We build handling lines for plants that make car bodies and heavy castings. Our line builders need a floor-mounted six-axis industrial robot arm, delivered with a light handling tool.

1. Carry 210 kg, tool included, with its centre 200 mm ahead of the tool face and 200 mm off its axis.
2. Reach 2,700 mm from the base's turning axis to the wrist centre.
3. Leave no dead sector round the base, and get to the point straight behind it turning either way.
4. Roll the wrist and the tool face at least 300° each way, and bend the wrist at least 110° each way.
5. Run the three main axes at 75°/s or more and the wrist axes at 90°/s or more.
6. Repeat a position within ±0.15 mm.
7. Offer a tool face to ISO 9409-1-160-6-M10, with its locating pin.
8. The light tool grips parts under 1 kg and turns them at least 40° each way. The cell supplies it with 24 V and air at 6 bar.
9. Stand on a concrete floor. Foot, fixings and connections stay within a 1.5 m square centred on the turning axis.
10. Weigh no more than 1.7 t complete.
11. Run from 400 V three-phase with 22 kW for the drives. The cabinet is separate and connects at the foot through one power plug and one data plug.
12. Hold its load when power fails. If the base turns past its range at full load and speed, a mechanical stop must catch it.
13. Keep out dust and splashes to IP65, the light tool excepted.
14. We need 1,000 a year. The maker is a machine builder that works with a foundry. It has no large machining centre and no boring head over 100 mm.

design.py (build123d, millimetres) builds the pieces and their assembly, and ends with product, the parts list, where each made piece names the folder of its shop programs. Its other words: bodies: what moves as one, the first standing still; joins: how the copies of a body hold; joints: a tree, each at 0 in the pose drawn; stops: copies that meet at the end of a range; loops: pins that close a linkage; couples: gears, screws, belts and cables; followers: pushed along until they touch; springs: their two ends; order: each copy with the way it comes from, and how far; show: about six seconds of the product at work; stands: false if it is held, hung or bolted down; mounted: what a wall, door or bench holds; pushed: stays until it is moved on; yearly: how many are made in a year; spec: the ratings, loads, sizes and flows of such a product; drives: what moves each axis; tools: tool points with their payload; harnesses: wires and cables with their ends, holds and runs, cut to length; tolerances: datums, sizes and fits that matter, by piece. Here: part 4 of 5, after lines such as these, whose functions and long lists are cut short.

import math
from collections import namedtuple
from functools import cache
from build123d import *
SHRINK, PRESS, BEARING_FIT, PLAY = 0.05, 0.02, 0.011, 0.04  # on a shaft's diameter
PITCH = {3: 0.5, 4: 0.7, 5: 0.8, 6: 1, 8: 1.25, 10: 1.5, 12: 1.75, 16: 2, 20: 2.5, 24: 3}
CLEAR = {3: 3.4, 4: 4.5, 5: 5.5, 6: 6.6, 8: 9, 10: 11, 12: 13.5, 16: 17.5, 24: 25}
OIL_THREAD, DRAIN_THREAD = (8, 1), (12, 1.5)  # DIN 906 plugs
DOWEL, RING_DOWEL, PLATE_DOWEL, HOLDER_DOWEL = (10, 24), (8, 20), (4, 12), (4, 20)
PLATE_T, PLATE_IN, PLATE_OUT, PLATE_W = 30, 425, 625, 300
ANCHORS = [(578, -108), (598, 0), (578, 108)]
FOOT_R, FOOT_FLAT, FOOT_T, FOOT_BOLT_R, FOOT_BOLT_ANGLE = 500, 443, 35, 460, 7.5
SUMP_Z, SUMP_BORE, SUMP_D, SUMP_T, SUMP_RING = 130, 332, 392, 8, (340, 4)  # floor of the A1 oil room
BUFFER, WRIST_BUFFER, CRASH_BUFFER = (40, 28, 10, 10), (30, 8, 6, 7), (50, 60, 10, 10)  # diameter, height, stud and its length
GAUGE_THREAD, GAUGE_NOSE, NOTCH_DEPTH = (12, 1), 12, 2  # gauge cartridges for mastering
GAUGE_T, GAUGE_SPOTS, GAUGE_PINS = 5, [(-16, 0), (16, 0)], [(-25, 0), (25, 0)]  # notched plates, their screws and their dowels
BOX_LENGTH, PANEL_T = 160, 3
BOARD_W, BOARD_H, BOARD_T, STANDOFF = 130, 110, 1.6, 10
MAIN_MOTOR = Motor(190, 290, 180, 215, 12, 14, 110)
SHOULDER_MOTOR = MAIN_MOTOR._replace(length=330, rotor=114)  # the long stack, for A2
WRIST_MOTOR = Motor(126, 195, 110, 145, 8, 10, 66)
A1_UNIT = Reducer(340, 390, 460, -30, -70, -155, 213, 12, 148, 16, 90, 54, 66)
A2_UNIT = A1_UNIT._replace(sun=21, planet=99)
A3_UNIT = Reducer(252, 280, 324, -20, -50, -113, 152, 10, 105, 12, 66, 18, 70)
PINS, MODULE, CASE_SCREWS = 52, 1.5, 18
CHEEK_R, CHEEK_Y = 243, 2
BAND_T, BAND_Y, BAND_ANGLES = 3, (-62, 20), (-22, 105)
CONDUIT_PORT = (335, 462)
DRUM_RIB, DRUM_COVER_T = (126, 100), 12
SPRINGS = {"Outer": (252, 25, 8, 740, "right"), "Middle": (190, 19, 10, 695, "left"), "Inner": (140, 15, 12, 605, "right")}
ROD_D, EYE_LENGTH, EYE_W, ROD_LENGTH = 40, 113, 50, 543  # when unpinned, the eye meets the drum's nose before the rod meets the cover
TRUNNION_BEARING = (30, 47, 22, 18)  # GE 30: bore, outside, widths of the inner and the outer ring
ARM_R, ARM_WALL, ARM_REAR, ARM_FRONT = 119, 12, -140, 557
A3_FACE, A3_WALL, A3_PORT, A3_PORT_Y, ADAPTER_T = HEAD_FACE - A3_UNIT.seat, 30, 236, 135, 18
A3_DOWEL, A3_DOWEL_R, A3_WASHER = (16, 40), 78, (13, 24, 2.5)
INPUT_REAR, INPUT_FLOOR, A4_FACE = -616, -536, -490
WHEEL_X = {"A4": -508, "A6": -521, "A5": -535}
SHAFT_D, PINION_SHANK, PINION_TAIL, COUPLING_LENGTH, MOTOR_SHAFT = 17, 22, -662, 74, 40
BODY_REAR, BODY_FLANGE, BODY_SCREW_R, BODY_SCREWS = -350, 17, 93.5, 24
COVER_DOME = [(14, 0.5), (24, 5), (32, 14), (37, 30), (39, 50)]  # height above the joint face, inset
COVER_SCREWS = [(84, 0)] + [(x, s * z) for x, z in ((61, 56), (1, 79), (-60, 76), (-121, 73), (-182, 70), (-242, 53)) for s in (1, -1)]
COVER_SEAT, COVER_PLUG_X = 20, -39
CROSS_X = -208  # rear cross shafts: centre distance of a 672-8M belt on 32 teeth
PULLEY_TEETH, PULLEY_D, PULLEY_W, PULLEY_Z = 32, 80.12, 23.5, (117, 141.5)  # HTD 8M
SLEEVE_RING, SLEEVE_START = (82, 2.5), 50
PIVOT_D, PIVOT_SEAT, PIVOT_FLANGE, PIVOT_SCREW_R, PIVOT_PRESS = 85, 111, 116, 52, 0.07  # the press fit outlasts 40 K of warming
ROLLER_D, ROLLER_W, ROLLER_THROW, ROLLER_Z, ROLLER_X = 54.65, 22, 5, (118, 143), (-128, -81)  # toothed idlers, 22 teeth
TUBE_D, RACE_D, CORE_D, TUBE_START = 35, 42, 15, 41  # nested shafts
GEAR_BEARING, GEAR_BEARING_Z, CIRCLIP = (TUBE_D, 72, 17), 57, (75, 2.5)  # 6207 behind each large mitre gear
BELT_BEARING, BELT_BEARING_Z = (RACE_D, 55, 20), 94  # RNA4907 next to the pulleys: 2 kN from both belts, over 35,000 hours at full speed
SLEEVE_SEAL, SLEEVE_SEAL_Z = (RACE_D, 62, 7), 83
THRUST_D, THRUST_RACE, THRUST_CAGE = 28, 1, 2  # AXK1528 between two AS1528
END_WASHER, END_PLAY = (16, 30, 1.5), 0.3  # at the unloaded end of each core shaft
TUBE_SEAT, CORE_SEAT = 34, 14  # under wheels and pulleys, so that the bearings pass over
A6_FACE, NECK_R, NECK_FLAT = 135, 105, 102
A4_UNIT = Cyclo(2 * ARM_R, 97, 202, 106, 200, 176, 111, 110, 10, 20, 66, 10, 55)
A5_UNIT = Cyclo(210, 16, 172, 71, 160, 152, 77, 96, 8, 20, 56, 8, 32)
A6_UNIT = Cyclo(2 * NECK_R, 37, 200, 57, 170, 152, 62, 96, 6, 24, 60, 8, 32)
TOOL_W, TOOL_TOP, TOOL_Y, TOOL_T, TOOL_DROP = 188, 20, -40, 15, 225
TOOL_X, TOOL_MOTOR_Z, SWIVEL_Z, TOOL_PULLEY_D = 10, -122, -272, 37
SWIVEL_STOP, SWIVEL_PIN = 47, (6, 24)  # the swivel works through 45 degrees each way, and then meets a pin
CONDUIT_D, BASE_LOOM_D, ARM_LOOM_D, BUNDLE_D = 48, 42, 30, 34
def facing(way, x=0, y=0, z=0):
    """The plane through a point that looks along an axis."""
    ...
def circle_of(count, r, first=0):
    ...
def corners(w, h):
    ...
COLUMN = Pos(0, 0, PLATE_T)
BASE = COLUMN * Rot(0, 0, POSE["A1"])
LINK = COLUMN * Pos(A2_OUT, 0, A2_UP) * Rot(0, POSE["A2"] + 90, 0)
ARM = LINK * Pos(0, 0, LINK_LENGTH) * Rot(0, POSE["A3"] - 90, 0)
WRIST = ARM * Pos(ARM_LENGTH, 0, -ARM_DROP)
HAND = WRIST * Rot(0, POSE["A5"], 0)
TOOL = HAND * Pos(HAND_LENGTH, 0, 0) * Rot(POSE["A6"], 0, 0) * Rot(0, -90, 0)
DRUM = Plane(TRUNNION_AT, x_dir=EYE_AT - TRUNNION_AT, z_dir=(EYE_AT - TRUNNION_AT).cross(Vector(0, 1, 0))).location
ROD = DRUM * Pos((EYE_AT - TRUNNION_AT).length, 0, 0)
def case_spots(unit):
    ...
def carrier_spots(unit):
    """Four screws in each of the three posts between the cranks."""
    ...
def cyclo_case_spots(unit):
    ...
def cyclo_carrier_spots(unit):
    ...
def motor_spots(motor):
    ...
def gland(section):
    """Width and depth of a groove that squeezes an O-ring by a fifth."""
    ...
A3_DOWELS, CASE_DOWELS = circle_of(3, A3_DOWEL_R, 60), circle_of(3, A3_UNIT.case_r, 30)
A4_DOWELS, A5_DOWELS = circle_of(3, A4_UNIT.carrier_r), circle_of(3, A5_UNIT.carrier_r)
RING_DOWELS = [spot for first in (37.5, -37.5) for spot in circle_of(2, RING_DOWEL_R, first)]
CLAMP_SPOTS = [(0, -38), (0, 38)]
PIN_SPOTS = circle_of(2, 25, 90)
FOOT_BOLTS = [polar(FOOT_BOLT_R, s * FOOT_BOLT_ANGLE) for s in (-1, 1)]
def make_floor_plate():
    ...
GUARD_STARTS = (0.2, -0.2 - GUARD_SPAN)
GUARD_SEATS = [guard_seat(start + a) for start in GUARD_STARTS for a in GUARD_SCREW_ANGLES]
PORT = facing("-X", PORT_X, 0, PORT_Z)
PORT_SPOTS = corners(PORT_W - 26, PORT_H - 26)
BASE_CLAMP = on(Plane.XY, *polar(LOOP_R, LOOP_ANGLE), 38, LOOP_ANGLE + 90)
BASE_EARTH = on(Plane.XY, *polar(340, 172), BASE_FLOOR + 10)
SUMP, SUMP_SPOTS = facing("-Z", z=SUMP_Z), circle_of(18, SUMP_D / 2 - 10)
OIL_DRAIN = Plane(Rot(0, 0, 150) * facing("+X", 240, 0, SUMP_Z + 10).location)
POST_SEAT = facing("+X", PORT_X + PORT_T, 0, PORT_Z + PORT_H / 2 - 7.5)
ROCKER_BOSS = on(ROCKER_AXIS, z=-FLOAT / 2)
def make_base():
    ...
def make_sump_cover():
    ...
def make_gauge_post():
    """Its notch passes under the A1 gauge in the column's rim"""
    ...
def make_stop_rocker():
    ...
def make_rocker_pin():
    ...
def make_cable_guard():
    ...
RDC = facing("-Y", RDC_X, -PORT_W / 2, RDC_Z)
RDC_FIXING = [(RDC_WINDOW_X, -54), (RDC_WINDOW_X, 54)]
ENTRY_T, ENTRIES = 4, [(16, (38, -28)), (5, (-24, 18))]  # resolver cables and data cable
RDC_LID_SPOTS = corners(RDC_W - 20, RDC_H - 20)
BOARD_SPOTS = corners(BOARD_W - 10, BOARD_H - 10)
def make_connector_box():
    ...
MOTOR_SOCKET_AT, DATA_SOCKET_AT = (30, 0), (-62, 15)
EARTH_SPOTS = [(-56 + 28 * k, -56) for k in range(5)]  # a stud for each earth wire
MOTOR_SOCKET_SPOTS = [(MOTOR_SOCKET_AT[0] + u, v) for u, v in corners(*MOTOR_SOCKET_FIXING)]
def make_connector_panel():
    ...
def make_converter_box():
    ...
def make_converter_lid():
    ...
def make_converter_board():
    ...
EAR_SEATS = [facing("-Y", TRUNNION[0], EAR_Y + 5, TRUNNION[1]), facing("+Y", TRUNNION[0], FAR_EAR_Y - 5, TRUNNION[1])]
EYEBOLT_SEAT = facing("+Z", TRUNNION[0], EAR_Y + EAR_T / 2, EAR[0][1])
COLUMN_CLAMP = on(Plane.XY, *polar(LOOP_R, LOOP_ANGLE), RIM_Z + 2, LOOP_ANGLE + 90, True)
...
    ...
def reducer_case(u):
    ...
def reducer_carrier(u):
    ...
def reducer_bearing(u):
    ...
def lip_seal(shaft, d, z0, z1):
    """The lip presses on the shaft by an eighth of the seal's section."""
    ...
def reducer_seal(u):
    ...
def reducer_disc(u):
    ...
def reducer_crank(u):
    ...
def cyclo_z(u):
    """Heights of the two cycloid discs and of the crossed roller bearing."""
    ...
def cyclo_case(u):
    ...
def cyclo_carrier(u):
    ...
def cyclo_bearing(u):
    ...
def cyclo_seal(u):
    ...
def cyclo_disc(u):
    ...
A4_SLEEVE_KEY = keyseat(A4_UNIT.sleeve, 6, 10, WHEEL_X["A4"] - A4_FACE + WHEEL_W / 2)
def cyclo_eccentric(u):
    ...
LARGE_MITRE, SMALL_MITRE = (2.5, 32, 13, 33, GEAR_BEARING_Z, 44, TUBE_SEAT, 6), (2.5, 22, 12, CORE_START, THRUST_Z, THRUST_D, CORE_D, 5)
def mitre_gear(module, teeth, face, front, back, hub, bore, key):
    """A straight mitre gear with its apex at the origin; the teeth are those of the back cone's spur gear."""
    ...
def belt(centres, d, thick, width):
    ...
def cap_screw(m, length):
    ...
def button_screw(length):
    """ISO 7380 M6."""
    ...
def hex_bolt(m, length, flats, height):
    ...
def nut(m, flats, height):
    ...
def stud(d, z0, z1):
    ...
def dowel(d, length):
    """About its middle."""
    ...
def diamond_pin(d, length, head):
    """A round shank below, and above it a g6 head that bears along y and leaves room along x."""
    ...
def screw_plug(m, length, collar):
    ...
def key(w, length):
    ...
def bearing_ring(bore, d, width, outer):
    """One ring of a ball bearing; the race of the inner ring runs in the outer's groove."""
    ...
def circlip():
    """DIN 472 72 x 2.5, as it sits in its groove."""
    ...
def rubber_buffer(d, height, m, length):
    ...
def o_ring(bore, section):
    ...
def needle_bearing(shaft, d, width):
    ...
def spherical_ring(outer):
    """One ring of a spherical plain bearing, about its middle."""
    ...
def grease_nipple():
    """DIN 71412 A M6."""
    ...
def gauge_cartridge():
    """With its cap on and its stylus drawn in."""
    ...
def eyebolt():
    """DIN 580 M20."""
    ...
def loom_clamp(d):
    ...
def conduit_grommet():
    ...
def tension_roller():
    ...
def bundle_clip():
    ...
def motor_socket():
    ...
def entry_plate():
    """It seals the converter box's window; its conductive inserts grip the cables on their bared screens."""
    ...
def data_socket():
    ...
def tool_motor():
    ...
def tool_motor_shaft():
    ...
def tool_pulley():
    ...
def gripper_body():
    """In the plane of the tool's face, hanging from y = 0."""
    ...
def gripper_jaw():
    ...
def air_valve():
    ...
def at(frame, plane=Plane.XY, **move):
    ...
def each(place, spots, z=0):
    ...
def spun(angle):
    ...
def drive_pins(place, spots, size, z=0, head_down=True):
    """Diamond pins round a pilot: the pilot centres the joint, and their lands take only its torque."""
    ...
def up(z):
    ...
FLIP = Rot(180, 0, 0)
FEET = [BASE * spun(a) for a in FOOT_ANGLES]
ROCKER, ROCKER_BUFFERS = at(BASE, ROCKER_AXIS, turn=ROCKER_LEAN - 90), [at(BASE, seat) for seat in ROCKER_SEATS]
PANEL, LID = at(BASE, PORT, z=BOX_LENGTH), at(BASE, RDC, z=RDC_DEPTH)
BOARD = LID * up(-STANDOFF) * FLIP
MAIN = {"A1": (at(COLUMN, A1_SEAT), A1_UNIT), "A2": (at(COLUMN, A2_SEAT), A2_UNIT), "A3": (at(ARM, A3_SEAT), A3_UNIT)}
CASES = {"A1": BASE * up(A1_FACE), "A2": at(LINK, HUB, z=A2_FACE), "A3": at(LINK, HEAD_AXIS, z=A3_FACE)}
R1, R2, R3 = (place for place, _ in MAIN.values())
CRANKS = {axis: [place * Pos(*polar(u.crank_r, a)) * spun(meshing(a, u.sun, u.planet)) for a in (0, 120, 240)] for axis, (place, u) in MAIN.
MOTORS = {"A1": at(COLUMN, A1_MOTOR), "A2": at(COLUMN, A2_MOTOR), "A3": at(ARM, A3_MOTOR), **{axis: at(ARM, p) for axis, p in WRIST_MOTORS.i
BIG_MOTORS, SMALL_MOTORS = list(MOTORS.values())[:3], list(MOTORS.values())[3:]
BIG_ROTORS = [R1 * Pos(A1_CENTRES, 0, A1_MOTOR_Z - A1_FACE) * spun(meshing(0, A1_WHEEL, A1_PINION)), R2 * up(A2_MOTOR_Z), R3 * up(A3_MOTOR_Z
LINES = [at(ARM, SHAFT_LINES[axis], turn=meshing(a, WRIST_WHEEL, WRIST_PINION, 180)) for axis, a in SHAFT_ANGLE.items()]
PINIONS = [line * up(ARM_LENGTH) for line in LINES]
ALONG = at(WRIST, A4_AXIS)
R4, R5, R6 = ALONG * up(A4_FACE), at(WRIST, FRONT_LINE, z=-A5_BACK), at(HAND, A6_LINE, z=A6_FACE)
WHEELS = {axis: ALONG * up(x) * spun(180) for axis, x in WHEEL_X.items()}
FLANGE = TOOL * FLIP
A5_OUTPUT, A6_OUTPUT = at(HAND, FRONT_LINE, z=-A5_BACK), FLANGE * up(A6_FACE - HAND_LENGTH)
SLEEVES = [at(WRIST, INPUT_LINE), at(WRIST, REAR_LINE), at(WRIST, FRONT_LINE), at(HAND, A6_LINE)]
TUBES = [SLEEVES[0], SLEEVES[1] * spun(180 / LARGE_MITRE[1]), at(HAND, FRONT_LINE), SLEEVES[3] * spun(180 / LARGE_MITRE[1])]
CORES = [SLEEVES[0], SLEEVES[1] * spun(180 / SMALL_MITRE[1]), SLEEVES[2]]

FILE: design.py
TUBE_ENDS, RINGED = [INPUT_END, CROSS_END, CROSS_END], SLEEVES[:2] + SLEEVES[3:]
CLAMPS = [at(BASE, BASE_CLAMP), at(COLUMN, COLUMN_CLAMP), at(ARM, ARM_CLAMP), at(ARM, ARM_TOP_PAD)]
CLIPS = [*[at(LINK, seat, x=PAD_SPOTS[1][0]) for seat in LINK_PAD_SEATS], *[at(ARM, boss) for boss in ARM_CLIP_PADS],
         at(WRIST, BODY_CLIP), at(at(TOOL, TOOL_FACE), FACE_CLIP)]
PIN_SEATS = [at(COLUMN, EAR_SEATS[0]), at(COLUMN, EAR_SEATS[1]), at(LINK, EYE_SEAT)]
ROLLERS = [at(WRIST, FRONT_LINE, x=x, y=y, z=z) for (x, y), z in zip(ROLLER_SPOTS, ROLLER_Z)]
SET_SCREWS = [*[at(p, key_top(TUBE_SEAT, 6, PULLEY_Z[0] + PULLEY_W / 2)) for p in TUBES[1:3]],
              *[at(p, key_top(CORE_SEAT, 5, PULLEY_Z[1] + PULLEY_W / 2)) for p in CORES[1:]]]
HUB_SCREW = at(WHEELS["A5"], key_top(CORE_SEAT, 5, -A5_HUB / 2))
GAUGE_PLATES = [at(BASE, POST_SEAT), *[at(WRIST, p) for p in A4_GAUGES]]
DRAIN_PLUGS = [at(BASE, OIL_DRAIN), *[at(LINK, p) for p in LINK_DRAINS]]
OIL_PLUGS = [*[at(LINK, p) for p in LINK_OIL], at(COLUMN, COLUMN_OIL), at(ALONG, INPUT_HOUSING_JIG[0].at), at(WRIST, BODY_OIL), *[at(HAND, p) for p in SWING_OIL]]
BONDS = [at(COLUMN, COLUMN_EARTH), at(ARM, ARM_EARTH), at(BASE, BASE_EARTH), at(LINK, LINK_EARTH)]
STUDS, TOOTHED_T = [p * FLIP for p in each(PANEL, EARTH_SPOTS)], 0.7
HOLDERS = [at(R4, HOLDER_SEATS["A4"]), at(R6, HOLDER_SEATS["A6"])]
GAUGES = [at(COLUMN, A1_GAUGE), at(COLUMN, A2_GAUGE), at(ARM, A3_GAUGE), HOLDERS[0] * up(GAUGE_NOSE), at(WRIST, A5_GAUGE), HOLDERS[1] * up(GAUGE_NOSE)]
EYE_AXIS, TRUNNIONS = at(ROD, facing("-Y")), [at(DRUM, side, z=-TRUNNION_BEARING[3] / 2) for side in DRUM_SIDES]
NIPPLES = [PIN_SEATS[2] * up(PIN_HEAD), at(DRUM, ROD_GREASE)]
ROD_AXIS = at(ROD, DRUM_AXIS)
SPRING_SEAT = ROD_AXIS * up(ROD_REAR - PLATE_HUB)
FACE = at(TOOL, TOOL_FACE)
TOOL_MOTOR, SWIVEL = (FACE * Pos(TOOL_X, z, -TOOL_T) for z in (TOOL_MOTOR_Z, SWIVEL_Z))
HANGER = SWIVEL * up(-BLOCK_T - 1 - HANGER_T / 2)
GRIPPER = HANGER * Pos(GRIPPER_X, GRIPPER_TOP)
JAWS = [GRIPPER * Rot(0, a, 0) * Pos(JAW_OPEN + 10, -GRIPPER_H - 1) for a in (0, 180)]
VALVE_PLATE = FACE * up(-TOOL_T - PANEL_T)

if __name__ == "__main__":
    floor_plate, guard, sleeve, coupling, drive_shaft = make_floor_plate(), make_cable_guard(), make_bearing_sleeve(), make_coupling(), make_drive_shaft()
    cross_tube, a5_pulley, a6_pulley, gusset, finger = make_cross_tube(), make_a5_pulley(), make_a6_pulley(), make_gusset(), make_finger()
    trunnion_pin, zero_plate, wrist_buffer = make_trunnion_pin(), make_zero_plate(), rubber_buffer(*WRIST_BUFFER)
    base_clamp, arm_clamp, crash_buffer = loom_clamp(BASE_LOOM_D), loom_clamp(ARM_LOOM_D), rubber_buffer(*CRASH_BUFFER)
    buffer, clip, jaw, small_pulley = rubber_buffer(*BUFFER), bundle_clip(), gripper_jaw(), tool_pulley()
    assembly = Compound(children=[
        BASE * make_base(),  # Base-1
        *[p * floor_plate for p in FEET],  # Floor plate
        *[p * stud(16, -70, 0) for foot in FEET for p in each(foot, ANCHORS, 70 - PLATE_T)],  # Anchor
        *[p * tube(17, 30, 3) for foot in FEET for p in each(foot, ANCHORS)],  # Anchor washer
        *[p * nut(16, 24, 14.8) for foot in FEET for p in each(foot, ANCHORS, 3)],  # Anchor nut
        *[foot * Pos(FOOT_BOLT_R, 0, -PLATE_T) * stud(20, 0, 50) for foot in FEET[::2]],  # Foot pin
        *[p * tube(25, 44, 4) for foot in FEET for p in each(foot, FOOT_BOLTS, FOOT_T)],  # Foot washer
        *[p * hex_bolt(24, 65, 36, 15) for foot in FEET for p in each(foot, FOOT_BOLTS, FOOT_T + 4)],  # Foot bolt
        at(BASE, SUMP, z=-gland(SUMP_RING[1])[1] / 2) * o_ring(*SUMP_RING),  # Sump O-ring-1
        at(BASE, SUMP) * make_sump_cover(),  # Sump cover-1
        *[p * cap_screw(6, 16) for p in each(at(BASE, SUMP), SUMP_SPOTS, SUMP_T)],  # Sump screw
        *[p * stud(DRAIN_THREAD[0], -10, 0) for p in DRAIN_PLUGS],  # Drain plug
        at(COLUMN, A2_FILLER) * stud(DRAIN_THREAD[0], -10, 0),  # Filler plug-1
        ROCKER * make_stop_rocker(),  # Stop rocker-1
        at(BASE, ROCKER_BOSS) * make_rocker_pin(),  # Rocker pin-1
        *[BASE * spun(a) * guard for a in GUARD_STARTS],  # Cable guard
        *[at(BASE, p) * button_screw(10) for p in GUARD_SEATS],  # Guard screw
        at(BASE, PORT) * make_connector_box(),  # Connector box-1
        PANEL * make_connector_panel(),  # Connector panel-1
        *[p * cap_screw(8, 180) for p in each(PANEL, PORT_SPOTS, PANEL_T)],  # Panel screw
        PANEL * Pos(*MOTOR_SOCKET_AT, PANEL_T) * motor_socket(),  # Motor socket-1
        *[p * cap_screw(4, 14) for p in each(PANEL, MOTOR_SOCKET_SPOTS, PANEL_T + 4)],  # Socket screw
        *[p * FLIP * nut(4, 7, 5) for p in each(PANEL, MOTOR_SOCKET_SPOTS)],  # Socket lock nut
        PANEL * Pos(*DATA_SOCKET_AT, PANEL_T) * data_socket(),  # Data socket-1
        PANEL * Pos(*DATA_SOCKET_AT, -4) * nut(20, 24, 4),  # Socket nut-1
        *[p * tube(6.4, 11, TOOTHED_T) for p in BONDS + STUDS],  # Toothed washer
        *[p * up(TOOTHED_T) * cap_screw(6, 16) for p in STUDS],  # Earth screw
        *[p * nut(6, 10, 5.2) for p in each(PANEL, EARTH_SPOTS, PANEL_T)],  # Earth nut
        at(BASE, RDC) * make_converter_box(),  # Converter box-1
        at(BASE, RDC, z=6) * entry_plate(),  # Entry plate-1
        *[p * cap_screw(6, 20) for p in each(at(BASE, RDC), RDC_FIXING, 6 + ENTRY_T)],  # Entry screw
        *[p * cap_screw(6, 16) for p in each(LID, RDC_LID_SPOTS, PANEL_T)],  # Box screw
        LID * make_converter_lid(),  # Converter lid-1
        *[p * nut(3, 5.5, STANDOFF) for p in each(LID, BOARD_SPOTS, -STANDOFF)],  # Spacer
        BOARD * make_converter_board(),  # Converter board-1
        *[p * cap_screw(3, 6) for p in each(LID, BOARD_SPOTS, PANEL_T) + each(BOARD, BOARD_SPOTS, BOARD_T)],  # Board screw
        CASES["A1"] * reducer_case(A1_UNIT),  # A1 reducer case-1
        R1 * reducer_carrier(A1_UNIT),  # A1 reducer carrier-1
        *[R1 * up(z + PLAY / 2) * reducer_bearing(A1_UNIT) for z, _ in reducer_z(A1_UNIT)[0]],  # A1 main bearing
        R1 * up(-23) * reducer_seal(A1_UNIT),  # A1 output seal-1
        *[R1 * up(z) * reducer_disc(A1_UNIT) for z, _ in reducer_z(A1_UNIT)[1]],  # A1 cycloid disc
        *[p * reducer_crank(A1_UNIT) for p in CRANKS["A1"]],  # A1 crank
        CASES["A2"] * reducer_case(A2_UNIT),  # A2 reducer case-1
        R2 * reducer_carrier(A2_UNIT),  # A2 reducer carrier-1
        *[R2 * up(z + PLAY / 2) * reducer_bearing(A2_UNIT) for z, _ in reducer_z(A2_UNIT)[0]],  # A2 main bearing
        R2 * up(-23) * reducer_seal(A2_UNIT),  # A2 output seal-1
        *[R2 * up(z) * reducer_disc(A2_UNIT) for z, _ in reducer_z(A2_UNIT)[1]],  # A2 cycloid disc
        *[p * reducer_crank(A2_UNIT) for p in CRANKS["A2"]],  # A2 crank
        CASES["A3"] * reducer_case(A3_UNIT),  # A3 reducer case-1
        R3 * reducer_carrier(A3_UNIT),  # A3 reducer carrier-1
        *[R3 * up(z + PLAY / 2) * reducer_bearing(A3_UNIT) for z, _ in reducer_z(A3_UNIT)[0]],  # A3 main bearing
        R3 * up(-23) * reducer_seal(A3_UNIT),  # A3 output seal-1
        *[R3 * up(z) * reducer_disc(A3_UNIT) for z, _ in reducer_z(A3_UNIT)[1]],  # A3 cycloid disc
        *[p * reducer_crank(A3_UNIT) for p in CRANKS["A3"]],  # A3 crank
        *[p * cap_screw(12, 60) for p in each(CASES["A1"], case_spots(A1_UNIT), A1_UNIT.top)],  # A1 case screw
        *[p * cap_screw(12, 60) for p in each(CASES["A2"], case_spots(A2_UNIT), A2_UNIT.top)],  # A2 case screw
        *[p * cap_screw(10, 50) for p in each(CASES["A3"], case_spots(A3_UNIT), A3_UNIT.top)],  # A3 case screw
        *drive_pins(CASES["A3"], CASE_DOWELS, DOWEL, A3_UNIT.seat, head_down=False),  # A3 case dowel
        *[p * FLIP * cap_screw(16, 180) for p in each(R1, carrier_spots(A1_UNIT), A1_UNIT.end)],  # A1 carrier screw
        *[p * cap_screw(16, 60) for p in each(R2, carrier_spots(A2_UNIT), A2_MOTOR_Z)],  # A2 carrier screw
        *drive_pins(R3, A3_DOWELS, A3_DOWEL),  # A3 dowel
        *[p * tube(*A3_WASHER) for p in each(R3, carrier_spots(A3_UNIT), A3_WALL)],  # A3 carrier washer
        *[p * cap_screw(12, 55) for p in each(R3, carrier_spots(A3_UNIT), A3_WALL + A3_WASHER[2])],  # A3 carrier screw
        R1 * make_centre_shaft(),  # Centre shaft-1
        R1 * make_centre_wheel(),  # Centre wheel-1
        at(R1, CENTRE_SHAFT.keyseats[0].at) * key(8, 20),  # Centre key-1
        *[R1 * up(z) * bearing_ring(30, 62, 16, False) for z in CENTRE_BEARINGS],  # 6206 inner
        *[R1 * up(z) * bearing_ring(30, 62, 16, True) for z in CENTRE_BEARINGS],  # 6206 outer
        COLUMN * make_column(),  # Column-1
        COLUMN * make_shoulder_band(),  # Shoulder band-1
        *[at(COLUMN, p, z=BAND_T) * button_screw(10) for p in BAND_SEATS],  # Band screw
        at(COLUMN, EYEBOLT_SEAT) * eyebolt(),  # Eyebolt-1
        *[p * crash_buffer for p in [at(COLUMN, s) for s in STOP_SEATS] + ROCKER_BUFFERS],  # Crash buffer
        *[at(ARM, p) * buffer for p in ELBOW_SEATS],  # Buffer
        at(COLUMN, STOP_PIN_SEAT) * make_stop_pin(),  # Stop pin-1
        *[p * gauge_cartridge() for p in GAUGES],  # Gauge cartridge
        *[p * up(18) * lip_seal(SEAL_D, 52, 0, 7) for p in (R2, R3)],  # Input seal
        *[p * motor_stator(MAIN_MOTOR) for p in BIG_MOTORS[::2]],  # Main motor stator
        *[p * motor_rotor(MAIN_MOTOR) for p in BIG_ROTORS[::2]],  # Main motor rotor
        *[p * motor_brake(MAIN_MOTOR) for p in BIG_MOTORS[::2]],  # Main motor brake
        *[p * motor_resolver(MAIN_MOTOR) for p in BIG_MOTORS[::2]],  # Main motor resolver
        MOTORS["A2"] * motor_stator(SHOULDER_MOTOR),  # Shoulder motor stator-1
        BIG_ROTORS[1] * motor_rotor(SHOULDER_MOTOR),  # Shoulder motor rotor-1
        MOTORS["A2"] * motor_brake(SHOULDER_MOTOR),  # Shoulder motor brake-1
        MOTORS["A2"] * motor_resolver(SHOULDER_MOTOR),  # Shoulder motor resolver-1
        *[p * cap_screw(12, 30) for motor in BIG_MOTORS for p in each(motor, motor_spots(MAIN_MOTOR), MAIN_MOTOR.flange)],  # Main motor screw
        BIG_ROTORS[0] * make_a1_pinion(),  # A1 pinion-1
        R2 * make_a2_pinion(),  # A2 pinion-1
        R3 * make_a3_pinion(),  # A3 pinion-1
        *[at(p, A1_PINION_GEAR.keyseats[0].at) * key(*TAIL_KEY) for p in BIG_ROTORS],  # Pinion key
        LINK * make_link_arm(),  # Link arm-1
        *[p * stud(OIL_THREAD[0], -8, 0) for p in OIL_PLUGS],  # Oil plug
        *[p * up(TOOTHED_T) * cap_screw(6, 12) for p in BONDS],  # Bond screw
        DRUM * make_drum(),  # Drum-1
        at(DRUM, DRUM_BACK) * make_drum_cover(),  # Drum cover-1
        at(at(DRUM, DRUM_BACK), DRUM_VENT) * hex_bolt(DRAIN_THREAD[0], 10, 17, 7),  # Drum vent-1
        *[at(DRUM, p) * stud(OIL_THREAD[0], -8, 0) for p in DRUM_PLUGS],  # Drum plug
        *[p * cap_screw(12, 35) for p in each(at(DRUM, DRUM_BACK), DRUM_SPOTS, DRUM_COVER_T)],  # Drum screw
        at(DRUM, DRUM_NOSE) * make_rod_bush(),  # Rod bush-1
        at(DRUM, DRUM_NOSE) * lip_seal(ROD_D, 50, -7, 0),  # Rod wiper-1
        *[p * spherical_ring(False) for p in TRUNNIONS],  # GE30 inner
        *[p * spherical_ring(True) for p in TRUNNIONS],  # GE30 outer
        *[p * trunnion_pin for p in PIN_SEATS[:2]],  # Trunnion pin
        PIN_SEATS[2] * make_eye_pin(),  # Eye pin-1
        *[p * cap_screw(5, 12) for seat in PIN_SEATS for p in each(seat, PIN_SPOTS, PIN_HEAD - 5)],  # Pin screw
        ROD_AXIS * make_piston_rod(),  # Piston rod-1
        ROD_AXIS * up(ROD_REAR) * make_spring_plate(),  # Spring plate-1
        ROD_AXIS * up(ROD_REAR - PLATE_GRIP) * FLIP * nut(24, 36, 22),  # Rod nut-1
        EYE_AXIS * make_rod_eye(),  # Rod eye-1
        *[p * up(1) * needle_bearing(35, 42, 20) for p in (EYE_AXIS, EYE_AXIS * FLIP)],  # Eye bearing
        *[p * up(EYE_W / 2 - 4) * lip_seal(35, 42, 0, 4) for p in (EYE_AXIS, EYE_AXIS * FLIP)],  # Eye seal
        *[p * grease_nipple() for p in NIPPLES],  # Grease nipple
        SPRING_SEAT * up(SPRING_LENGTH) * FLIP * make_spring_seat(),  # Spring seat-1
        SPRING_SEAT * coil_spring("Outer"),  # Outer spring-1
        SPRING_SEAT * up(SPRING_RISE["Middle"]) * coil_spring("Middle"),  # Middle spring-1
        SPRING_SEAT * up(SPRING_RISE["Inner"]) * coil_spring("Inner"),  # Inner spring-1
        ARM * make_arm(),  # Arm-1
        at(ARM, A3_ADAPTER) * make_motor_adapter(),  # Motor adapter-1
        *[p * cap_screw(8, 35) for p in each(at(ARM, A3_ADAPTER), ADAPTER_SPOTS, ADAPTER_T)],  # Adapter screw
        *[p * motor_stator(WRIST_MOTOR) for p in SMALL_MOTORS],  # Wrist motor stator
        *[p * up(ARM_REAR) * FLIP * motor_rotor(WRIST_MOTOR) for p in LINES],  # Wrist motor rotor
        *[p * motor_brake(WRIST_MOTOR) for p in SMALL_MOTORS],  # Wrist motor brake
        *[p * motor_resolver(WRIST_MOTOR) for p in SMALL_MOTORS],  # Wrist motor resolver
        *[p * cap_screw(8, 25) for motor in SMALL_MOTORS for p in each(motor, motor_spots(WRIST_MOTOR), WRIST_MOTOR.flange)],  # Wrist motor screw
        *[p * drive_shaft for p in LINES],  # Drive shaft
        *[p * up(z) * coupling for z in (SHAFT_ENDS[0] - 1, SHAFT_ENDS[1] + 1) for p in LINES],  # Coupling
        *[at(p, k.at) * key(*SHAFT_KEY) for k in DRIVE_SHAFT_KEYS for p in LINES],  # Shaft key
        *[at(p, WRIST_PINIONS["A4"].keyseats[0].at) * key(*SHAFT_KEY) for p in PINIONS],  # Shaft key
        *[at(p, k.at) * key(*SHAFT_KEY) for p, k in ((CORES[2], A5_SHAFT_KEYS[0]), (TUBES[3], A6_SHAFT_KEYS[1]))],  # Shaft key
        ALONG * make_input_housing(),  # Input housing-1
        PINIONS[0] * make_a4_pinion(),  # A4 pinion-1
        PINIONS[1] * make_a5_pinion(),  # A5 pinion-1
        PINIONS[2] * make_a6_pinion(),  # A6 pinion-1
        *[p * up(INPUT_FLOOR - 17) * needle_bearing(PINION_SHANK, PINION_BORE, 16) for p in PINIONS],  # Pinion needle bearing
        *[p * up(INPUT_FLOOR - 22) * lip_seal(PINION_SHANK, PINION_BORE, 0, 4) for p in PINIONS],  # Pinion seal
        *[p * up(INPUT_REAR) * bearing_ring(17, 30, 7, False) for p in PINIONS],  # 6903 inner
        *[p * up(INPUT_REAR) * bearing_ring(17, 30, 7, True) for p in PINIONS],  # 6903 outer
        *[p * up(PINION_TAIL + SHAFT_GRIP) * tube(SHAFT_D + 0.2, 20, INPUT_REAR - PINION_TAIL - SHAFT_GRIP) for p in PINIONS],  # Pinion spacer
        *[p * tube(5.3, 20, 1.5) for p in each(at(ALONG, INPUT_BACK), RETAINER_SPOTS)],  # Retainer
        *[p * cap_screw(5, 10) for p in each(at(ALONG, INPUT_BACK), RETAINER_SPOTS, 1.5)],  # Retainer screw
        WHEELS["A4"] * make_a4_wheel(),  # A4 wheel-1
        WHEELS["A5"] * make_a5_wheel(),  # A5 wheel-1
        WHEELS["A6"] * make_a6_wheel(),  # A6 wheel-1
        *[p * key(6, 10) for p in (at(R4 * spun(180), A4_SLEEVE_KEY.at), at(TUBES[0], INPUT_TUBE_KEYS[1].at))],  # Wheel key
        R4 * cyclo_case(A4_UNIT),  # A4 reducer case-1
        R4 * cyclo_carrier(A4_UNIT),  # A4 reducer carrier-1
        R4 * cyclo_bearing(A4_UNIT),  # A4 main bearing-1
        R4 * cyclo_seal(A4_UNIT),  # A4 output seal-1
        *[R4 * up(z) * cyclo_disc(A4_UNIT) for z, _ in cyclo_z(A4_UNIT)[0]],  # A4 cycloid disc
        R4 * spun(180) * cyclo_eccentric(A4_UNIT),  # A4 eccentric-1
        *[p * cap_screw(10, 170) for p in each(R4, cyclo_case_spots(A4_UNIT), A4_UNIT.thick)],  # A4 case screw
        *[p * FLIP * cap_screw(10, 130) for p in each(R4, cyclo_carrier_spots(A4_UNIT), 7)],  # A4 carrier screw
        ALONG * up(WHEEL_X["A4"] + 1) * needle_bearing(TUBE_D, 42, NEEDLE_W),  # Tube needle bearing-1
        ALONG * make_output_ring(),  # Output ring-1
        *drive_pins(ALONG, A4_DOWELS, DOWEL, RING_FACE),  # A4 dowel
        *[p * dowel(*RING_DOWEL) for p in each(ALONG, RING_DOWELS, BODY_REAR)],  # Ring dowel
        *[p * cap_screw(6, 40) for p in each(at(ALONG, RING_BACK), circle_of(BODY_SCREWS, BODY_SCREW_R), -6)],  # Ring screw
        WRIST * make_wrist_body(),  # Wrist body-1
        *[at(WRIST, p) * wrist_buffer for p in A5_STOPS],  # Wrist buffer
        *[at(WRIST, p) * zero_plate for p in A4_GAUGES],  # Zero plate

        *[p * cap_screw(5, 12) for seat in A4_GAUGES for p in each(at(WRIST, seat), GAUGE_SPOTS, GAUGE_T)],  # Zero plate screw
        at(BASE, POST_SEAT) * make_gauge_post(),  # Gauge post-1
        *[p * cap_screw(5, 12) for p in each(at(BASE, POST_SEAT), GAUGE_SPOTS, GAUGE_T)],  # Post screw
        HOLDERS[0] * make_a4_gauge_holder(),  # A4 gauge holder-1
        HOLDERS[1] * make_a6_gauge_holder(),  # A6 gauge holder-1
        *[p * cap_screw(5, 20) for place, spots in zip(HOLDERS, HOLDER_SPOTS.values()) for p in each(place, spots, GAUGE_NOSE)],  # Holder screw
        *[p * diamond_pin(*HOLDER_DOWEL, GAUGE_NOSE) for place, pins in zip(HOLDERS, HOLDER_PINS.values()) for p in each(place, pins)],  # Holder dowel
        *[p * dowel(*PLATE_DOWEL) for place in GAUGE_PLATES for p in each(place, GAUGE_PINS, GAUGE_T - PLATE_DOWEL[1] / 2)],  # Plate dowel
        *[p * sleeve for p in RINGED],  # Bearing sleeve
        *[p * up(SLEEVE_RING_Z) * o_ring(*SLEEVE_RING) for p in RINGED],  # Sleeve O-ring
        *[p * cap_screw(5, 14) for line in RINGED for p in each(line, SLEEVE_SPOTS, SLEEVE_END)],  # Sleeve screw
        SLEEVES[2] * make_pivot_sleeve(),  # Pivot sleeve-1
        *[p * cap_screw(6, 14) for p in each(SLEEVES[2], PIVOT_SPOTS, SLEEVE_END)],  # Pivot screw
        *[p * up(SLEEVE_SEAL_Z) * lip_seal(*SLEEVE_SEAL[:2], 0, SLEEVE_SEAL[2]) for p in SLEEVES],  # Sleeve seal
        *[p * up(GEAR_BEARING_Z) * bearing_ring(*GEAR_BEARING, False) for p in SLEEVES],  # 6207 inner
        *[p * up(GEAR_BEARING_Z) * bearing_ring(*GEAR_BEARING, True) for p in SLEEVES],  # 6207 outer
        *[p * up(BELT_BEARING_Z) * needle_bearing(*BELT_BEARING) for p in SLEEVES],  # Sleeve needle bearing
        *[p * up(GEAR_BEARING_Z - CIRCLIP[1]) * circlip() for p in SLEEVES],  # Circlip
        TUBES[0] * make_input_tube(),  # Input tube-1
        *[p * cross_tube for p in TUBES[1:3]],  # Cross tube
        TUBES[3] * make_a6_shaft(),  # A6 shaft-1
        CORES[0] * make_input_shaft(),  # Input shaft-1
        CORES[1] * make_cross_shaft(),  # Cross shaft-1
        CORES[2] * make_a5_shaft(),  # A5 shaft-1
        *[p * up(z) * needle_bearing(CORE_D, NEEDLE_D, NEEDLE_W) for p, end in zip(TUBES, TUBE_ENDS) for z in (TUBE_START + 1, end - 2 - CORE_SEAL_W - NEEDLE_W)],  # Needle bearing
        *[p * up(end - 1 - CORE_SEAL_W) * lip_seal(CORE_D, NEEDLE_D, 0, CORE_SEAL_W) for p, end in zip(TUBES, TUBE_ENDS)],  # Core seal
        *[p * up(z) * tube(CORE_D + 2 * PLAY, THRUST_D, THRUST_RACE) for p in CORES for z in (THRUST_Z, TUBE_START - THRUST_RACE)],  # Thrust washer
        *[p * up(THRUST_Z + THRUST_RACE) * tube(CORE_D + 2 * PLAY, THRUST_D, THRUST_CAGE) for p in CORES],  # Thrust bearing
        *[p * up(end + END_PLAY) * tube(*END_WASHER) for p, end in zip(CORES, TUBE_ENDS)],  # End washer
        *[p * mitre_gear(*LARGE_MITRE) for p in TUBES],  # Large mitre gear
        *[p * mitre_gear(*SMALL_MITRE) for p in CORES[:2]],  # Small mitre gear
        *[at(p, MITRE_KEY.at) * key(6, 14) for p in TUBES],  # Mitre key
        *[at(p, CORE_KEY.at) * key(5, 16) for p in CORES[:2]],  # Core key
        *[p * a6_pulley for p in (TUBES[1] * up(PULLEY_Z[0]), TUBES[2] * up(PULLEY_Z[0] + PULLEY_W) * FLIP)],  # A6 pulley
        *[p * a5_pulley for p in (CORES[1] * up(PULLEY_Z[1]), CORES[2] * up(CORE_END) * FLIP)],  # A5 pulley
        *[at(p, PULLEY_KEYS[0].at) * key(6, 18) for p in TUBES[1:3]],  # A6 pulley key
        *[at(p, PULLEY_KEYS[1].at) * key(5, 22) for p in CORES[1:]],  # A5 pulley key
        at(CORES[0], INPUT_SHAFT_KEYS[1].at) * key(5, 22),  # A5 wheel key-1
        *[p * up(10) * stud(4, -10, 0) for p in SET_SCREWS],  # Pulley set screw
        HUB_SCREW * up(6) * stud(4, -6, 0),  # Hub set screw-1
        *[p * tension_roller() for p in ROLLERS],  # Tensioner
        ROLLERS[1] * FLIP * tube(CLEAR[8], 20, ROLLER_Z[1] - ROLLER_Z[0]),  # Tensioner spacer-1
        ROLLERS[0] * up(ROLLER_W - 8) * cap_screw(8, 25),  # Short tensioner screw-1
        ROLLERS[1] * up(ROLLER_W - 8) * cap_screw(8, 50),  # Long tensioner screw-1
        *[SLEEVES[1] * up(z + PULLEY_FLANGE + 0.25) * belt(-CROSS_X, PULLEY_D, 2.4, 20) for z in PULLEY_Z],  # Wrist belt
        at(WRIST, COVER) * make_wrist_cover(),  # Wrist cover-1
        *[p * cap_screw(8, 35) for p in each(at(WRIST, COVER), COVER_SCREWS, COVER_SEAT)],  # Cover screw
        at(WRIST, COVER, x=COVER_PLUG_X, z=COVER_DOME[-1][0] - 3) * screw_plug(20, 6.5, 25),  # Cover plug-1
        HAND * make_swing_housing(),  # Swing housing-1
        at(HAND, SWING_SIDE, z=-13) * bearing_ring(PIVOT_D, 110, 13, False),  # 61817 inner-1
        at(HAND, SWING_SIDE, z=-13) * bearing_ring(PIVOT_D, 110, 13, True),  # 61817 outer-1
        at(HAND, SWING_SIDE, z=PIVOT_SEAL_Z) * lip_seal(PIVOT_D, 100, 0, 9),  # Pivot seal-1
        R5 * cyclo_case(A5_UNIT),  # A5 reducer case-1
        A5_OUTPUT * cyclo_carrier(A5_UNIT),  # A5 reducer carrier-1
        R5 * cyclo_bearing(A5_UNIT),  # A5 main bearing-1
        R5 * cyclo_seal(A5_UNIT),  # A5 output seal-1
        *[A5_OUTPUT * up(z) * cyclo_disc(A5_UNIT) for z, _ in cyclo_z(A5_UNIT)[0]],  # A5 cycloid disc
        R5 * cyclo_eccentric(A5_UNIT),  # A5 eccentric-1
        R5 * FLIP * make_a5_cap(),  # A5 cap-1
        *[p * cap_screw(8, 40) for p in each(R5 * FLIP, cyclo_case_spots(A5_UNIT), 6)],  # A5 case screw
        *[p * FLIP * cap_screw(8, 90) for p in each(A5_OUTPUT, cyclo_carrier_spots(A5_UNIT), 5)],  # A5 carrier screw
        *drive_pins(A5_OUTPUT, A5_DOWELS, DOWEL, A5_UNIT.face),  # A5 dowel
        R6 * cyclo_case(A6_UNIT),  # A6 reducer case-1
        A6_OUTPUT * cyclo_carrier(A6_UNIT),  # A6 reducer carrier-1
        R6 * cyclo_bearing(A6_UNIT),  # A6 main bearing-1
        R6 * cyclo_seal(A6_UNIT),  # A6 output seal-1
        *[A6_OUTPUT * up(z) * cyclo_disc(A6_UNIT) for z, _ in cyclo_z(A6_UNIT)[0]],  # A6 cycloid disc
        TUBES[3] * up(A6_FACE) * cyclo_eccentric(A6_UNIT),  # A6 eccentric-1
        *[p * cap_screw(6, 50) for p in each(R6, cyclo_case_spots(A6_UNIT), A6_UNIT.thick)],  # A6 case screw
        FLANGE * make_tool_flange(),  # Tool flange-1
        *[p * cap_screw(8, 40) for p in each(FLANGE, cyclo_carrier_spots(A6_UNIT), -8)],  # A6 carrier screw
        *[p * base_clamp for p in CLAMPS[:2]],  # Base clamp
        *[p * arm_clamp for p in CLAMPS[2:]],  # Arm clamp
        *[p * cap_screw(8, 60) for place in CLAMPS for p in each(place, CLAMP_SPOTS, 46)],  # Clamp screw
        at(COLUMN, facing("-Y", CONDUIT_PORT[0], CHEEK_Y, CONDUIT_PORT[1])) * conduit_grommet(),  # Conduit grommet-1
        *[p * clip for p in CLIPS],  # Bundle clip
        FLANGE * Pos(*FLANGE_PIN, -12) * stud(10, 0, 24),  # Tool pin-1
        TOOL * make_top_plate(),  # Top plate-1
        *[p * cap_screw(10, 35) for p in each(FLANGE, FLANGE_SPOTS, TOOL_TOP)],  # Tool screw
        FACE * make_face_plate(),  # Face plate-1
        *[FACE * Pos(s * GUSSET_X, 0) * Rot(0, -90, 0) * gusset for s in (-1, 1)],  # Gusset
        *[p * cap_screw(5, 25) for p in each(TOOL, TOP_SCREWS, -5) + [p * FLIP for p in each(FACE, GUSSET_SCREWS, -TOOL_T)]],  # Frame screw
        TOOL_MOTOR * tool_motor(),  # Tool motor-1
        TOOL_MOTOR * tool_motor_shaft(),  # Tool motor shaft-1
        *[p * cap_screw(4, 20) for p in each(FACE, TOOL_MOTOR_SPOTS, -4)],  # Tool motor screw
        SWIVEL * make_swivel_block(),  # Swivel block-1
        *[p * dowel(*SWIVEL_PIN) for p in each(at(SWIVEL, BLOCK_BACK), SWIVEL_PINS)],  # Swivel stop pin
        *[p * cap_screw(6, 20) for p in each(FACE, BLOCK_SCREWS, -6)],  # Block screw
        SWIVEL * up(-8) * bearing_ring(12, 28, 8, False),  # 6001 inner-1
        SWIVEL * up(-8) * bearing_ring(12, 28, 8, True),  # 6001 outer-1
        SWIVEL * up(-37) * bearing_ring(12, 24, 6, False),  # 6901 inner-1
        SWIVEL * up(-37) * bearing_ring(12, 24, 6, True),  # 6901 outer-1
        SWIVEL * make_swivel_shaft(),  # Swivel shaft-1
        at(SWIVEL, SWIVEL_KEYS[0].at) * key(4, 20),  # Swivel key-1
        *[p * up(22) * small_pulley for p in (TOOL_MOTOR, SWIVEL)],  # Tool pulley
        SWIVEL * up(24.5) * spun(90) * belt(TOOL_MOTOR_Z - SWIVEL_Z, TOOL_PULLEY_D, 2.2, 10),  # Tool belt-1
        HANGER * make_gripper_hanger(),  # Gripper hanger-1
        GRIPPER * gripper_body(),  # Gripper body-1
        *[p * cap_screw(5, 20) for p in each(at(HANGER, facing("+Y", y=GRIPPER_TOP + 12)), GRIPPER_SCREWS)],  # Gripper screw
        *[p * jaw for p in JAWS],  # Gripper jaw
        *[p * finger for p in JAWS],  # Finger
        *[p * cap_screw(4, 16) for place in JAWS for p in each(at(place, FINGER_CUTS[0].at), FINGER_SPOTS)],  # Finger screw
        VALVE_PLATE * make_valve_plate(),  # Valve plate-1
        VALVE_PLATE * Pos(*VALVE_PLATE_SCREW) * FLIP * cap_screw(5, 14),  # Valve plate screw-1
        FACE * Pos(*VALVE_PLATE_BOLT, -6) * cap_screw(6, 20),  # Valve plate bolt-1
        VALVE_PLATE * Pos(*VALVE_PLATE_BOLT) * FLIP * nut(6, 10, 5.2),  # Valve plate nut-1
        *[p * cap_screw(6, 8) for p in each(FACE, SPARE_SEATS, -6)],  # Spare seat screw
        at(VALVE_PLATE, VALVE_AT) * air_valve(),  # Air valve-1
        *[p * cap_screw(3, 20) for p in each(at(VALVE_PLATE, VALVE_AT), VALVE_JIG[0].spots, 17)],  # Valve screw
    ])


# ======================================================================== the product
def point(place, x=0, y=0, z=0):
    return [round(v, 3) for v in (place * Pos(x, y, z)).position]


def way(place, x=0, y=0, z=1):
    return [round(v, 6) for v in ((place * Pos(x, y, z)).position - place.position).normalized()]


def copies(name, last, first=1):
    return [f"{name}-{k}" for k in range(first, last + 1)]


def thread(male, d, z0, z1, x=0, y=0, pitch=0):
    return {"male": male, "d": d, "pitch": pitch or PITCH[d], "from": [x, y, z0], "to": [x, y, z1]}


ORANGE, BLACK = "#cf6234 paint", "#1d1e21 paint"
IRON, CAST_ALU, ALU, SHEET_ALU = "ductile iron", "aluminium A356", "aluminium 6061-T6", "aluminium 5052-H32"
STEEL, GEAR_STEEL, PLATE_STEEL = "alloy steel 42CrMo4", "case-hardening steel 16MnCr5", "mild steel S235"
MADE = [(IRON, ORANGE, "Base, Column, Link arm"),
        (CAST_ALU, ORANGE, "Arm, Wrist body, Wrist cover, Swing housing"),
        (CAST_ALU, BLACK, "Drum, Connector box, Converter box"),
        (ALU, ORANGE, "Input housing, Output ring, A5 cap, Motor adapter"),
        (SHEET_ALU, ORANGE, "A4 gauge holder, A6 gauge holder"),
        (ALU, "aluminium", "Bearing sleeve, Top plate, Face plate, Gusset, Swivel block, Gripper hanger, Finger"),
        ("aluminium 7075-T6", "aluminium", "A5 pulley, A6 pulley"),
        (SHEET_ALU, BLACK, "Connector panel, Converter lid, Drum cover"),
        (SHEET_ALU, "aluminium", "Valve plate, Sump cover"),
        (PLATE_STEEL, "#5c5954 paint", "Floor plate"),
        (PLATE_STEEL, "#303236 paint", "Cable guard, Shoulder band"),
        (PLATE_STEEL, ORANGE, "Zero plate, Gauge post"),
        (PLATE_STEEL, "blackened steel", "Spring seat"),
        ("wear steel 450 HB", "blackened steel", "Stop rocker"),
        (GEAR_STEEL, "steel", "A1 pinion, A2 pinion, A3 pinion, A4 pinion, A5 pinion, A6 pinion, Centre shaft, Centre wheel, A4 wheel, A5 wheel, A6 wheel"),
        (STEEL, "steel", "Drive shaft, Coupling, Input shaft, Cross shaft, A5 shaft, Input tube, Cross tube, A6 shaft, Piston rod, Spring plate, Eye pin, Swivel shaft"),
        (STEEL, "blackened steel", "Tool flange, Trunnion pin, Rod eye, Rocker pin, Stop pin"),
        ("steel C45", "steel", "Pivot sleeve"),
        ("phosphor bronze", "bronze", "Rod bush"),
        ("FR4", "green plastic", "Converter board")]
pieces = {name: {"folder": name.lower().replace(" ", "_"), "material": material, "finish": finish} for material, finish, names in MADE for name in names.split(", ")}
pieces["Piston rod"]["threads"] = [thread(True, ROD_THREAD[0], *z, pitch=ROD_THREAD[1]) for z in ROD_THREADS]
pieces["Rod eye"]["threads"] = [{"male": False, "d": ROD_THREAD[0], "pitch": ROD_THREAD[1], "from": [-EYE_LENGTH, 0, 0], "to": [40 - EYE_LENGTH, 0, 0]}]


def buy(name, what, finish=None, grams=None, **more):
    pieces[name] = {"bought": what, **({"finish": finish} if finish else {}), **({"grams": grams} if grams else {}), **more}


# Screws, set screws and the rod's thread in its eye go in with thread locker; plugs and the joint faces of gear rooms and covers with sealant.
for size, finish, names in [
        ("M12x60 12.9", "blackened steel", "A1 case screw"), ("M12x60 12.9", ORANGE, "A2 case screw"), ("M10x50 12.9", ORANGE, "A3 case screw"),
        ("M16x180 12.9", "blackened steel", "A1 carrier screw"), ("M16x60 12.9", ORANGE, "A2 carrier screw"), ("M12x55 12.9", "blackened steel", "A3 carrier screw"),
        ("M10x170 10.9", ORANGE, "A4 case screw"), ("M10x130 12.9", "blackened steel", "A4 carrier screw"), ("M8x40 8.8", ORANGE, "A5 case screw"),
        ("M8x90 10.9", "blackened steel", "A5 carrier screw"), ("M6x50 10.9", ORANGE, "A6 case screw"), ("M8x40 12.9", "blackened steel", "A6 carrier screw"),
        ("M12x30", None, "Main motor screw"), ("M8x25", None, "Wrist motor screw"), ("M8x35", ORANGE, "Adapter screw, Cover screw"), ("M6x14 8.8", None, "Pivot screw"),
        ("M6x40 10.9", ORANGE, "Ring screw"), ("M5x14", None, "Sleeve screw, Valve plate screw"), ("M5x12", ORANGE, "Zero plate screw, Post screw"),
        ("M5x12", "blackened steel", "Pin screw"), ("M12x35", "blackened steel", "Drum screw"), ("M8x60", None, "Clamp screw"), ("M8x180", None, "Panel screw"),
        ("M4x14", None, "Socket screw"), ("M6x20", None, "Entry screw, Block screw, Valve plate bolt"), ("M6x16", None, "Box screw, Earth screw, Sump screw"), ("M3x6", None, "Board screw"),
        ("M10x35", None, "Tool screw"), ("M5x25", None, "Frame screw"), ("M4x20", None, "Tool motor screw"), ("M5x20", None, "Gripper screw"),
        ("M4x16", None, "Finger screw"), ("M3x20", None, "Valve screw"), ("M6x12", "zinc steel", "Bond screw"), ("M5x10", None, "Retainer screw"),
        ("M8x25", None, "Short tensioner screw"), ("M8x50", None, "Long tensioner screw"), ("M5x20", ORANGE, "Holder screw"), ("M6x8", None, "Spare seat screw")]:
    for name in names.split(", "):
        buy(name, f"ISO4762 {size}", finish)
for name, size in {"Pinion key": "8x7x36", "Centre key": "8x7x20", "Shaft key": "5x5x28", "Wheel key": "6x6x10", "Mitre key": "6x6x14", "Core key": "5x5x16",
                   "A6 pulley key": "6x6x18", "A5 pulley key": "5x5x22", "A5 wheel key": "5x5x22", "Swivel key": "4x4x20"}.items():
    buy(name, f"parallel key DIN 6885 A {size}", "steel", material="steel C45")
for number, what in {"6206": "ball bearing 6206-2RS, 30x62x16, greased for life", "6207": "ball bearing 6207, 35x72x17",
                     "61817": "ball bearing 61817-2RS, 85x110x13", "6903": "BEARING 6903-2RS", **{n: f"BEARING {n}" for n in ("6001", "6901")},
                     "GE30": "sealed maintenance-free spherical plain bearing GE30-UK-2RS, 30x47x22"}.items():
    for part in ("inner", "outer"):
        buy(f"{number} {part}", what, "steel")
buy("Guard screw", "ISO7380 M6x10", "blackened steel")
buy("Band screw", "ISO7380 M6x10")
buy("Anchor", "ROD M16x70")
buy("Anchor washer", "ISO7089 M16")
buy("Anchor nut", "ISO4032 M16")
buy("Foot pin", "ISO2338 20x50")
buy("Foot washer", "ISO7089 M24", "blackened steel")
buy("Foot bolt", "ISO4017 M24x65", "blackened steel")
buy("Earth nut", "ISO4032 M6")
buy("Valve plate nut", "ISO4032 M6")
buy("Toothed washer", "serrated lock washer DIN 6798 A 6.4", "zinc steel", 0.4)
buy("Socket lock nut", "ISO10511 M4")
buy("Pulley set screw", "ISO4026 M4x10")
buy("Hub set screw", "ISO4026 M4x6")
buy("Retainer", "wide washer 5.3x20x1.5", "zinc steel", 3)
buy("Tensioner", "toothed idler HTD 8M, 22 teeth, 22 wide, on an eccentric hub with throw 5, for M8", "aluminium", 190)
buy("Tensioner spacer", "steel spacer 9x20x25", "zinc steel", 49)
buy("Tool pin", "ISO2338 10x24")
for name, (d, length), grams in (("A3 dowel", A3_DOWEL, 50), ("A3 case dowel", DOWEL, 12), ("A4 dowel", DOWEL, 12), ("A5 dowel", DOWEL, 12),
                                 ("Holder dowel", HOLDER_DOWEL, 1.5)):
    buy(name, f"diamond dowel pin {d}x{length}, hardened and ground", "steel", grams)
for name, (d, length) in (("Ring dowel", RING_DOWEL), ("Plate dowel", PLATE_DOWEL), ("Swivel stop pin", SWIVEL_PIN)):
    buy(name, f"ISO2338 {d}x{length}")
buy("A3 carrier washer", "ISO7089 M12 300 HV", "blackened steel")
buy("Oil plug", "oil plug DIN 906 M8x1", ORANGE, threads=[thread(True, OIL_THREAD[0], 0, -8, pitch=OIL_THREAD[1])])
buy("Drain plug", "magnetic oil plug DIN 906 M12x1.5", ORANGE, threads=[thread(True, DRAIN_THREAD[0], 0, -10, pitch=DRAIN_THREAD[1])])
buy("Filler plug", "oil plug DIN 906 M12x1.5", ORANGE, threads=pieces["Drain plug"]["threads"])
buy("Drum plug", "oil plug DIN 906 M8x1", "blackened steel", threads=pieces["Oil plug"]["threads"])
buy("Drum vent", "waterproof membrane vent M12x1.5 with O-ring, IP67", "black plastic", 6, threads=[thread(True, DRAIN_THREAD[0], 0, -10, pitch=DRAIN_THREAD[1])])
for (name, (outside, wire, coils, free, hand)), grams in zip(SPRINGS.items(), (27500, 14400, 7600)):
    buy(f"{name} spring", f"compression spring, {outside} outside, wire {wire}, {coils} active coils, free length {free}, {hand}-hand, shot-peened and preset",
        "blackened steel", grams, material="spring steel")
buy("Cover plug", "blanking plug M20x1.5 to EN 60423, thread 6.5 long", ORANGE, threads=[thread(True, 20, 0, -6.5, pitch=1.5)])
buy("Grease nipple", "grease nipple DIN 71412 A M6", "zinc steel", 4, threads=[thread(True, 6, 0, -5.5)])
buy("Gauge cartridge", "mastering gauge cartridge M12x1 with cap, stylus stroke 15", "steel", 25, threads=[thread(True, GAUGE_THREAD[0], 0, -GAUGE_NOSE, pitch=GAUGE_THREAD[1])])
buy("Rod nut", "lock nut DIN 980 M24x2", "zinc steel", threads=[thread(False, 24, 0, 22, pitch=2)])
buy("Spacer", "hexagon spacer M3 x 10, tapped through", "brass", threads=[thread(False, 3, 0, STANDOFF)])
buy("Eyebolt", "eyebolt DIN 580 M20", "zinc steel", 450, threads=[thread(True, 20, 0, -30)])
buy("Buffer", "stop buffer 40 x 28, polyurethane on steel, M10 stud", "black plastic", 70, threads=[thread(True, 10, 0, -10)])
buy("Crash buffer", "deformation buffer 50 x 60, aluminium crush tube 50x5 under a steel and polyurethane cap, 130 kN over 35 mm, 4.5 kJ, M10 stud", "black plastic", 210,
    threads=[thread(True, CRASH_BUFFER[2], 0, -CRASH_BUFFER[3])])
buy("Wrist buffer", "stop buffer 30 x 8, polyurethane on steel, M6 stud", "black plastic", 15, threads=[thread(True, WRIST_BUFFER[2], 0, -WRIST_BUFFER[3])])
for name, what, grams in (("Input seal", "lip seal 35x52x7 FKM", 18), ("Pinion seal", "lip seal G 22x28x4", 2), ("Sleeve seal", "lip seal 42x62x7 FKM", 22),
                          ("Core seal", "lip seal G 15x21x3", 1), ("Pivot seal", "lip seal 85x100x9 FKM", 40), ("Eye seal", "lip seal G 35x42x4", 3),
                          ("Rod wiper", "wiper seal 40x50x7", 12)):
    buy(name, what, "black rubber", grams)
for name, (bore, section) in (("Sump O-ring", SUMP_RING), ("Sleeve O-ring", SLEEVE_RING)):
    buy(name, f"ORING {bore}x{section}", "black rubber", material="rubber NBR")
buy("Pinion spacer", "steel spacer 17.2x20x10", "steel", 6)
buy("Circlip", "circlip DIN 472 72x2.5", "blackened steel", 18, material="spring steel", flexible=True)
buy("Needle bearing", "needle bearing HK1512, 15x21x12", "steel", 11)
buy("Pinion needle bearing", "needle bearing HK2216, 22x28x16", "steel", 21)
buy("Eye bearing", "needle bearing HK3520, 35x42x20", "steel", 44)
buy("Tube needle bearing", "needle bearing HK3512, 35x42x12", "steel", 27)
buy("Sleeve needle bearing", "needle bearing RNA4907-2RS, 42x55x20, greased for life", "steel", 115)
buy("Thrust washer", "thrust washer AS1528, 15x28x1", "steel", 3)
buy("Thrust bearing", "axial needle bearing AXK1528, 15x28x2", "steel", 4)
buy("End washer", "dry-running thrust washer ISO 6525, 16x30x1.5, PTFE on steel", "bronze", 5)
buy("Large mitre gear", "hardened and ground mitre gear, module 2.5, 32 teeth, bore 34 with keyway", "steel")
buy("Small mitre gear", "hardened and ground mitre gear, module 2.5, 22 teeth, bore 15 with keyway", "steel")
buy("Wrist belt", "high-power aramid-cord toothed belt HTD 672-8M-20", "black rubber", 77, material="rubber CR")  # pulls 510 N rated, 1250 at the peak
buy("Base clamp", "split cable clamp 42, polyamide", "black plastic", 140)
buy("Arm clamp", "split cable clamp 30, polyamide", "black plastic", 150)
buy("Conduit grommet", "split conduit grommet NW36", "black rubber", 60, material="rubber NBR")
buy("Bundle clip", "stainless hose clip 34 with M8 stud", "stainless steel", 50, threads=[thread(True, 8, 0, -10)])
buy("Motor socket", "heavy-duty modular bulkhead socket size 24 B, 690 V, power contacts 40 A, leading earth contact", "grey paint", 380)
buy("Data socket", "M23 panel socket, 12 contacts", "nickel", 45, threads=[thread(True, 20, 0, -12, pitch=1.5)])
buy("Socket nut", "lock nut M20x1.5", "nickel", 6, threads=[thread(False, 20, 0, 4, pitch=1.5)])
buy("Entry plate", "split EMC cable entry plate IP65 with gasket and conductive inserts", "nickel", 130)
buy("Tool belt", "toothed belt T5-420, 10 wide", "black rubber", 10, material="TPU")
buy("Tool pulley", "toothed pulley T5, 24 teeth, bore 12", "aluminium", 42)
buy("Air valve", "5/2 solenoid valve 24 V 1 W", "black plastic", 60)
TOOL_DRIVE = "geared stepper motor size 57, 10:1, 24 V 2 A, 8 Nm, with 24 V brake of 0.5 Nm before the gear and multi-turn absolute encoder"
TOOL_GRIPPER = "pneumatic parallel gripper, cylinder 25, stroke 8 each jaw, with closing spring of 30 N at each jaw"
buy("Tool motor", TOOL_DRIVE, BLACK, 1820, threads=[thread(False, 4, 0, -12, *p) for p in corners(42, 42)])
buy("Tool motor shaft", TOOL_DRIVE, "steel", 140)
buy("Gripper body", TOOL_GRIPPER, "aluminium", 370, threads=[{"male": False, "d": 5, "pitch": PITCH[5], "from": [x - GRIPPER_X, 0, 0], "to": [x - GRIPPER_X, -12, 0]}
                                                             for x, _ in GRIPPER_SCREWS])
buy("Gripper jaw", TOOL_GRIPPER, "steel", 40, threads=[{"male": False, "d": 4, "pitch": PITCH[4], "from": [0, y, z], "to": [-10, y, z]} for y, z in FINGER_SPOTS])
MOTOR_PARTS = ("stator", "rotor", "brake", "resolver")
for kind, what, grams in (("Main", "AC servomotor 190 flange, 400 V 4.9 kW, 27 Nm and 18 A at stall, with 24 V brake and resolver", (16000, 7000, 2700, 300)),
                          ("Shoulder", "AC servomotor 190 flange, 400 V 5.4 kW, 33 Nm and 22 A at stall, with 24 V brake and resolver", (18500, 8400, 3100, 300)),
                          ("Wrist", "AC servomotor 126 flange, 400 V 2.4 kW, 9 Nm and 8 A at stall, with 24 V brake and resolver", (6800, 2400, 1100, 200))):
    for part, finish, mass in zip(MOTOR_PARTS, (BLACK, "steel", "steel", "copper"), grams):
        buy(f"{kind} motor {part}", what, finish, mass)
REDUCER_PARTS = ("reducer case", "reducer carrier", "main bearing", "output seal", "cycloid disc")
CYCLO_RATIO = {"A4": 69, "A5": 69, "A6": 47}
for axis, what, grams in (("A1", "two-stage cycloidal reducer size 900, 52 pins, 9 kNm, through-bolted", (36000, 40000, 2000, 150, 12000, 2800)),
                          ("A2", "two-stage cycloidal reducer size 900, 52 pins, 9 kNm", (36000, 38000, 2000, 150, 12000, 4300)),
                          ("A3", "two-stage cycloidal reducer size 500, 52 pins, 4.9 kNm", (11000, 24000, 1500, 110, 5500, 2200)),
                          ("A4", "hollow cycloidal reducer 69:1, 1.9 kNm, crossed roller bearing", (11500, 7000, 1400, 40, 1500, 900)),
                          ("A5", "cycloidal reducer 69:1, 1.2 kNm, crossed roller bearing", (4000, 4600, 600, 30, 1200, 450)),
                          ("A6", "cycloidal reducer 47:1, 0.8 kNm, crossed roller bearing", (5800, 4000, 450, 30, 1000, 350))):
    for part, finish, mass in zip((*REDUCER_PARTS, "crank" if axis in MAIN else "eccentric"), (ORANGE, "steel", "steel", "black rubber", "steel", "steel"), grams):
        buy(f"{axis} {part}", what, finish, mass)
for axis, u in (("A2", A2_UNIT), ("A3", A3_UNIT)):
    pieces[f"{axis} reducer carrier"]["threads"] = [thread(False, u.carrier_screw, 0, -32, *p) for p in carrier_spots(u)]
pieces["A6 reducer carrier"]["threads"] = [thread(False, 8, A6_UNIT.face, A6_UNIT.face - 20, *p) for p in cyclo_carrier_spots(A6_UNIT)]
for axis, seat in HOLDER_SEATS.items():
    pieces[f"{axis} reducer case"]["threads"] = [{**thread(False, 5, 0, 0), "from": point(seat.location, *p), "to": point(seat.location, *p, -10)} for p in HOLDER_SPOTS[axis]]


# ---- what moves as one
def motor(axis, parts=MOTOR_PARTS):
    kind, k = {"A1": ("Main", 1), "A2": ("Shoulder", 1), "A3": ("Main", 2), "A4": ("Wrist", 1), "A5": ("Wrist", 2), "A6": ("Wrist", 3)}[axis]
    return [f"{kind} motor {part}-{k}" for part in parts]


def case_side(axis):
    return [f"{axis} reducer case-1", f"{axis} output seal-1", *copies(f"{axis} main bearing", 2 if axis in MAIN else 1)]


def carrier_side(axis):  # the discs orbit on the cranks and only turn with the carrier
    return [f"{axis} reducer carrier-1", *copies(f"{axis} cycloid disc", 2)]


def reducer(axis):
    return case_side(axis) + carrier_side(axis) + (copies(f"{axis} crank", 3) if axis in MAIN else [f"{axis} eccentric-1"])


def case_screws(axis):
    return copies(f"{axis} case screw", {"A4": A4_UNIT.case_screws, "A5": A5_UNIT.case_screws, "A6": A6_UNIT.case_screws}.get(axis, CASE_SCREWS))


def carrier_screws(axis):
    return copies(f"{axis} carrier screw", 12)


SLEEVE_NAMES = ["Bearing sleeve-1", "Bearing sleeve-2", "Pivot sleeve-1", "Bearing sleeve-3"]


def sleeve_fixing(k):
    """A sleeve's O-ring, if it has one, and its screws."""
    kind, n = SLEEVE_NAMES[k - 1].split("-")
    return ([], copies("Pivot screw", len(PIVOT_SPOTS))) if kind == "Pivot sleeve" else ([f"Sleeve O-ring-{n}"], copies("Sleeve screw", 4 * int(n), 4 * int(n) - 3))


def sleeve_parts(k):
    rings, screws = sleeve_fixing(k)
    return [SLEEVE_NAMES[k - 1], *[f"{name}-{k}" for name in ("6207 outer", "Sleeve needle bearing", "Circlip", "Sleeve seal")], *rings, *screws]
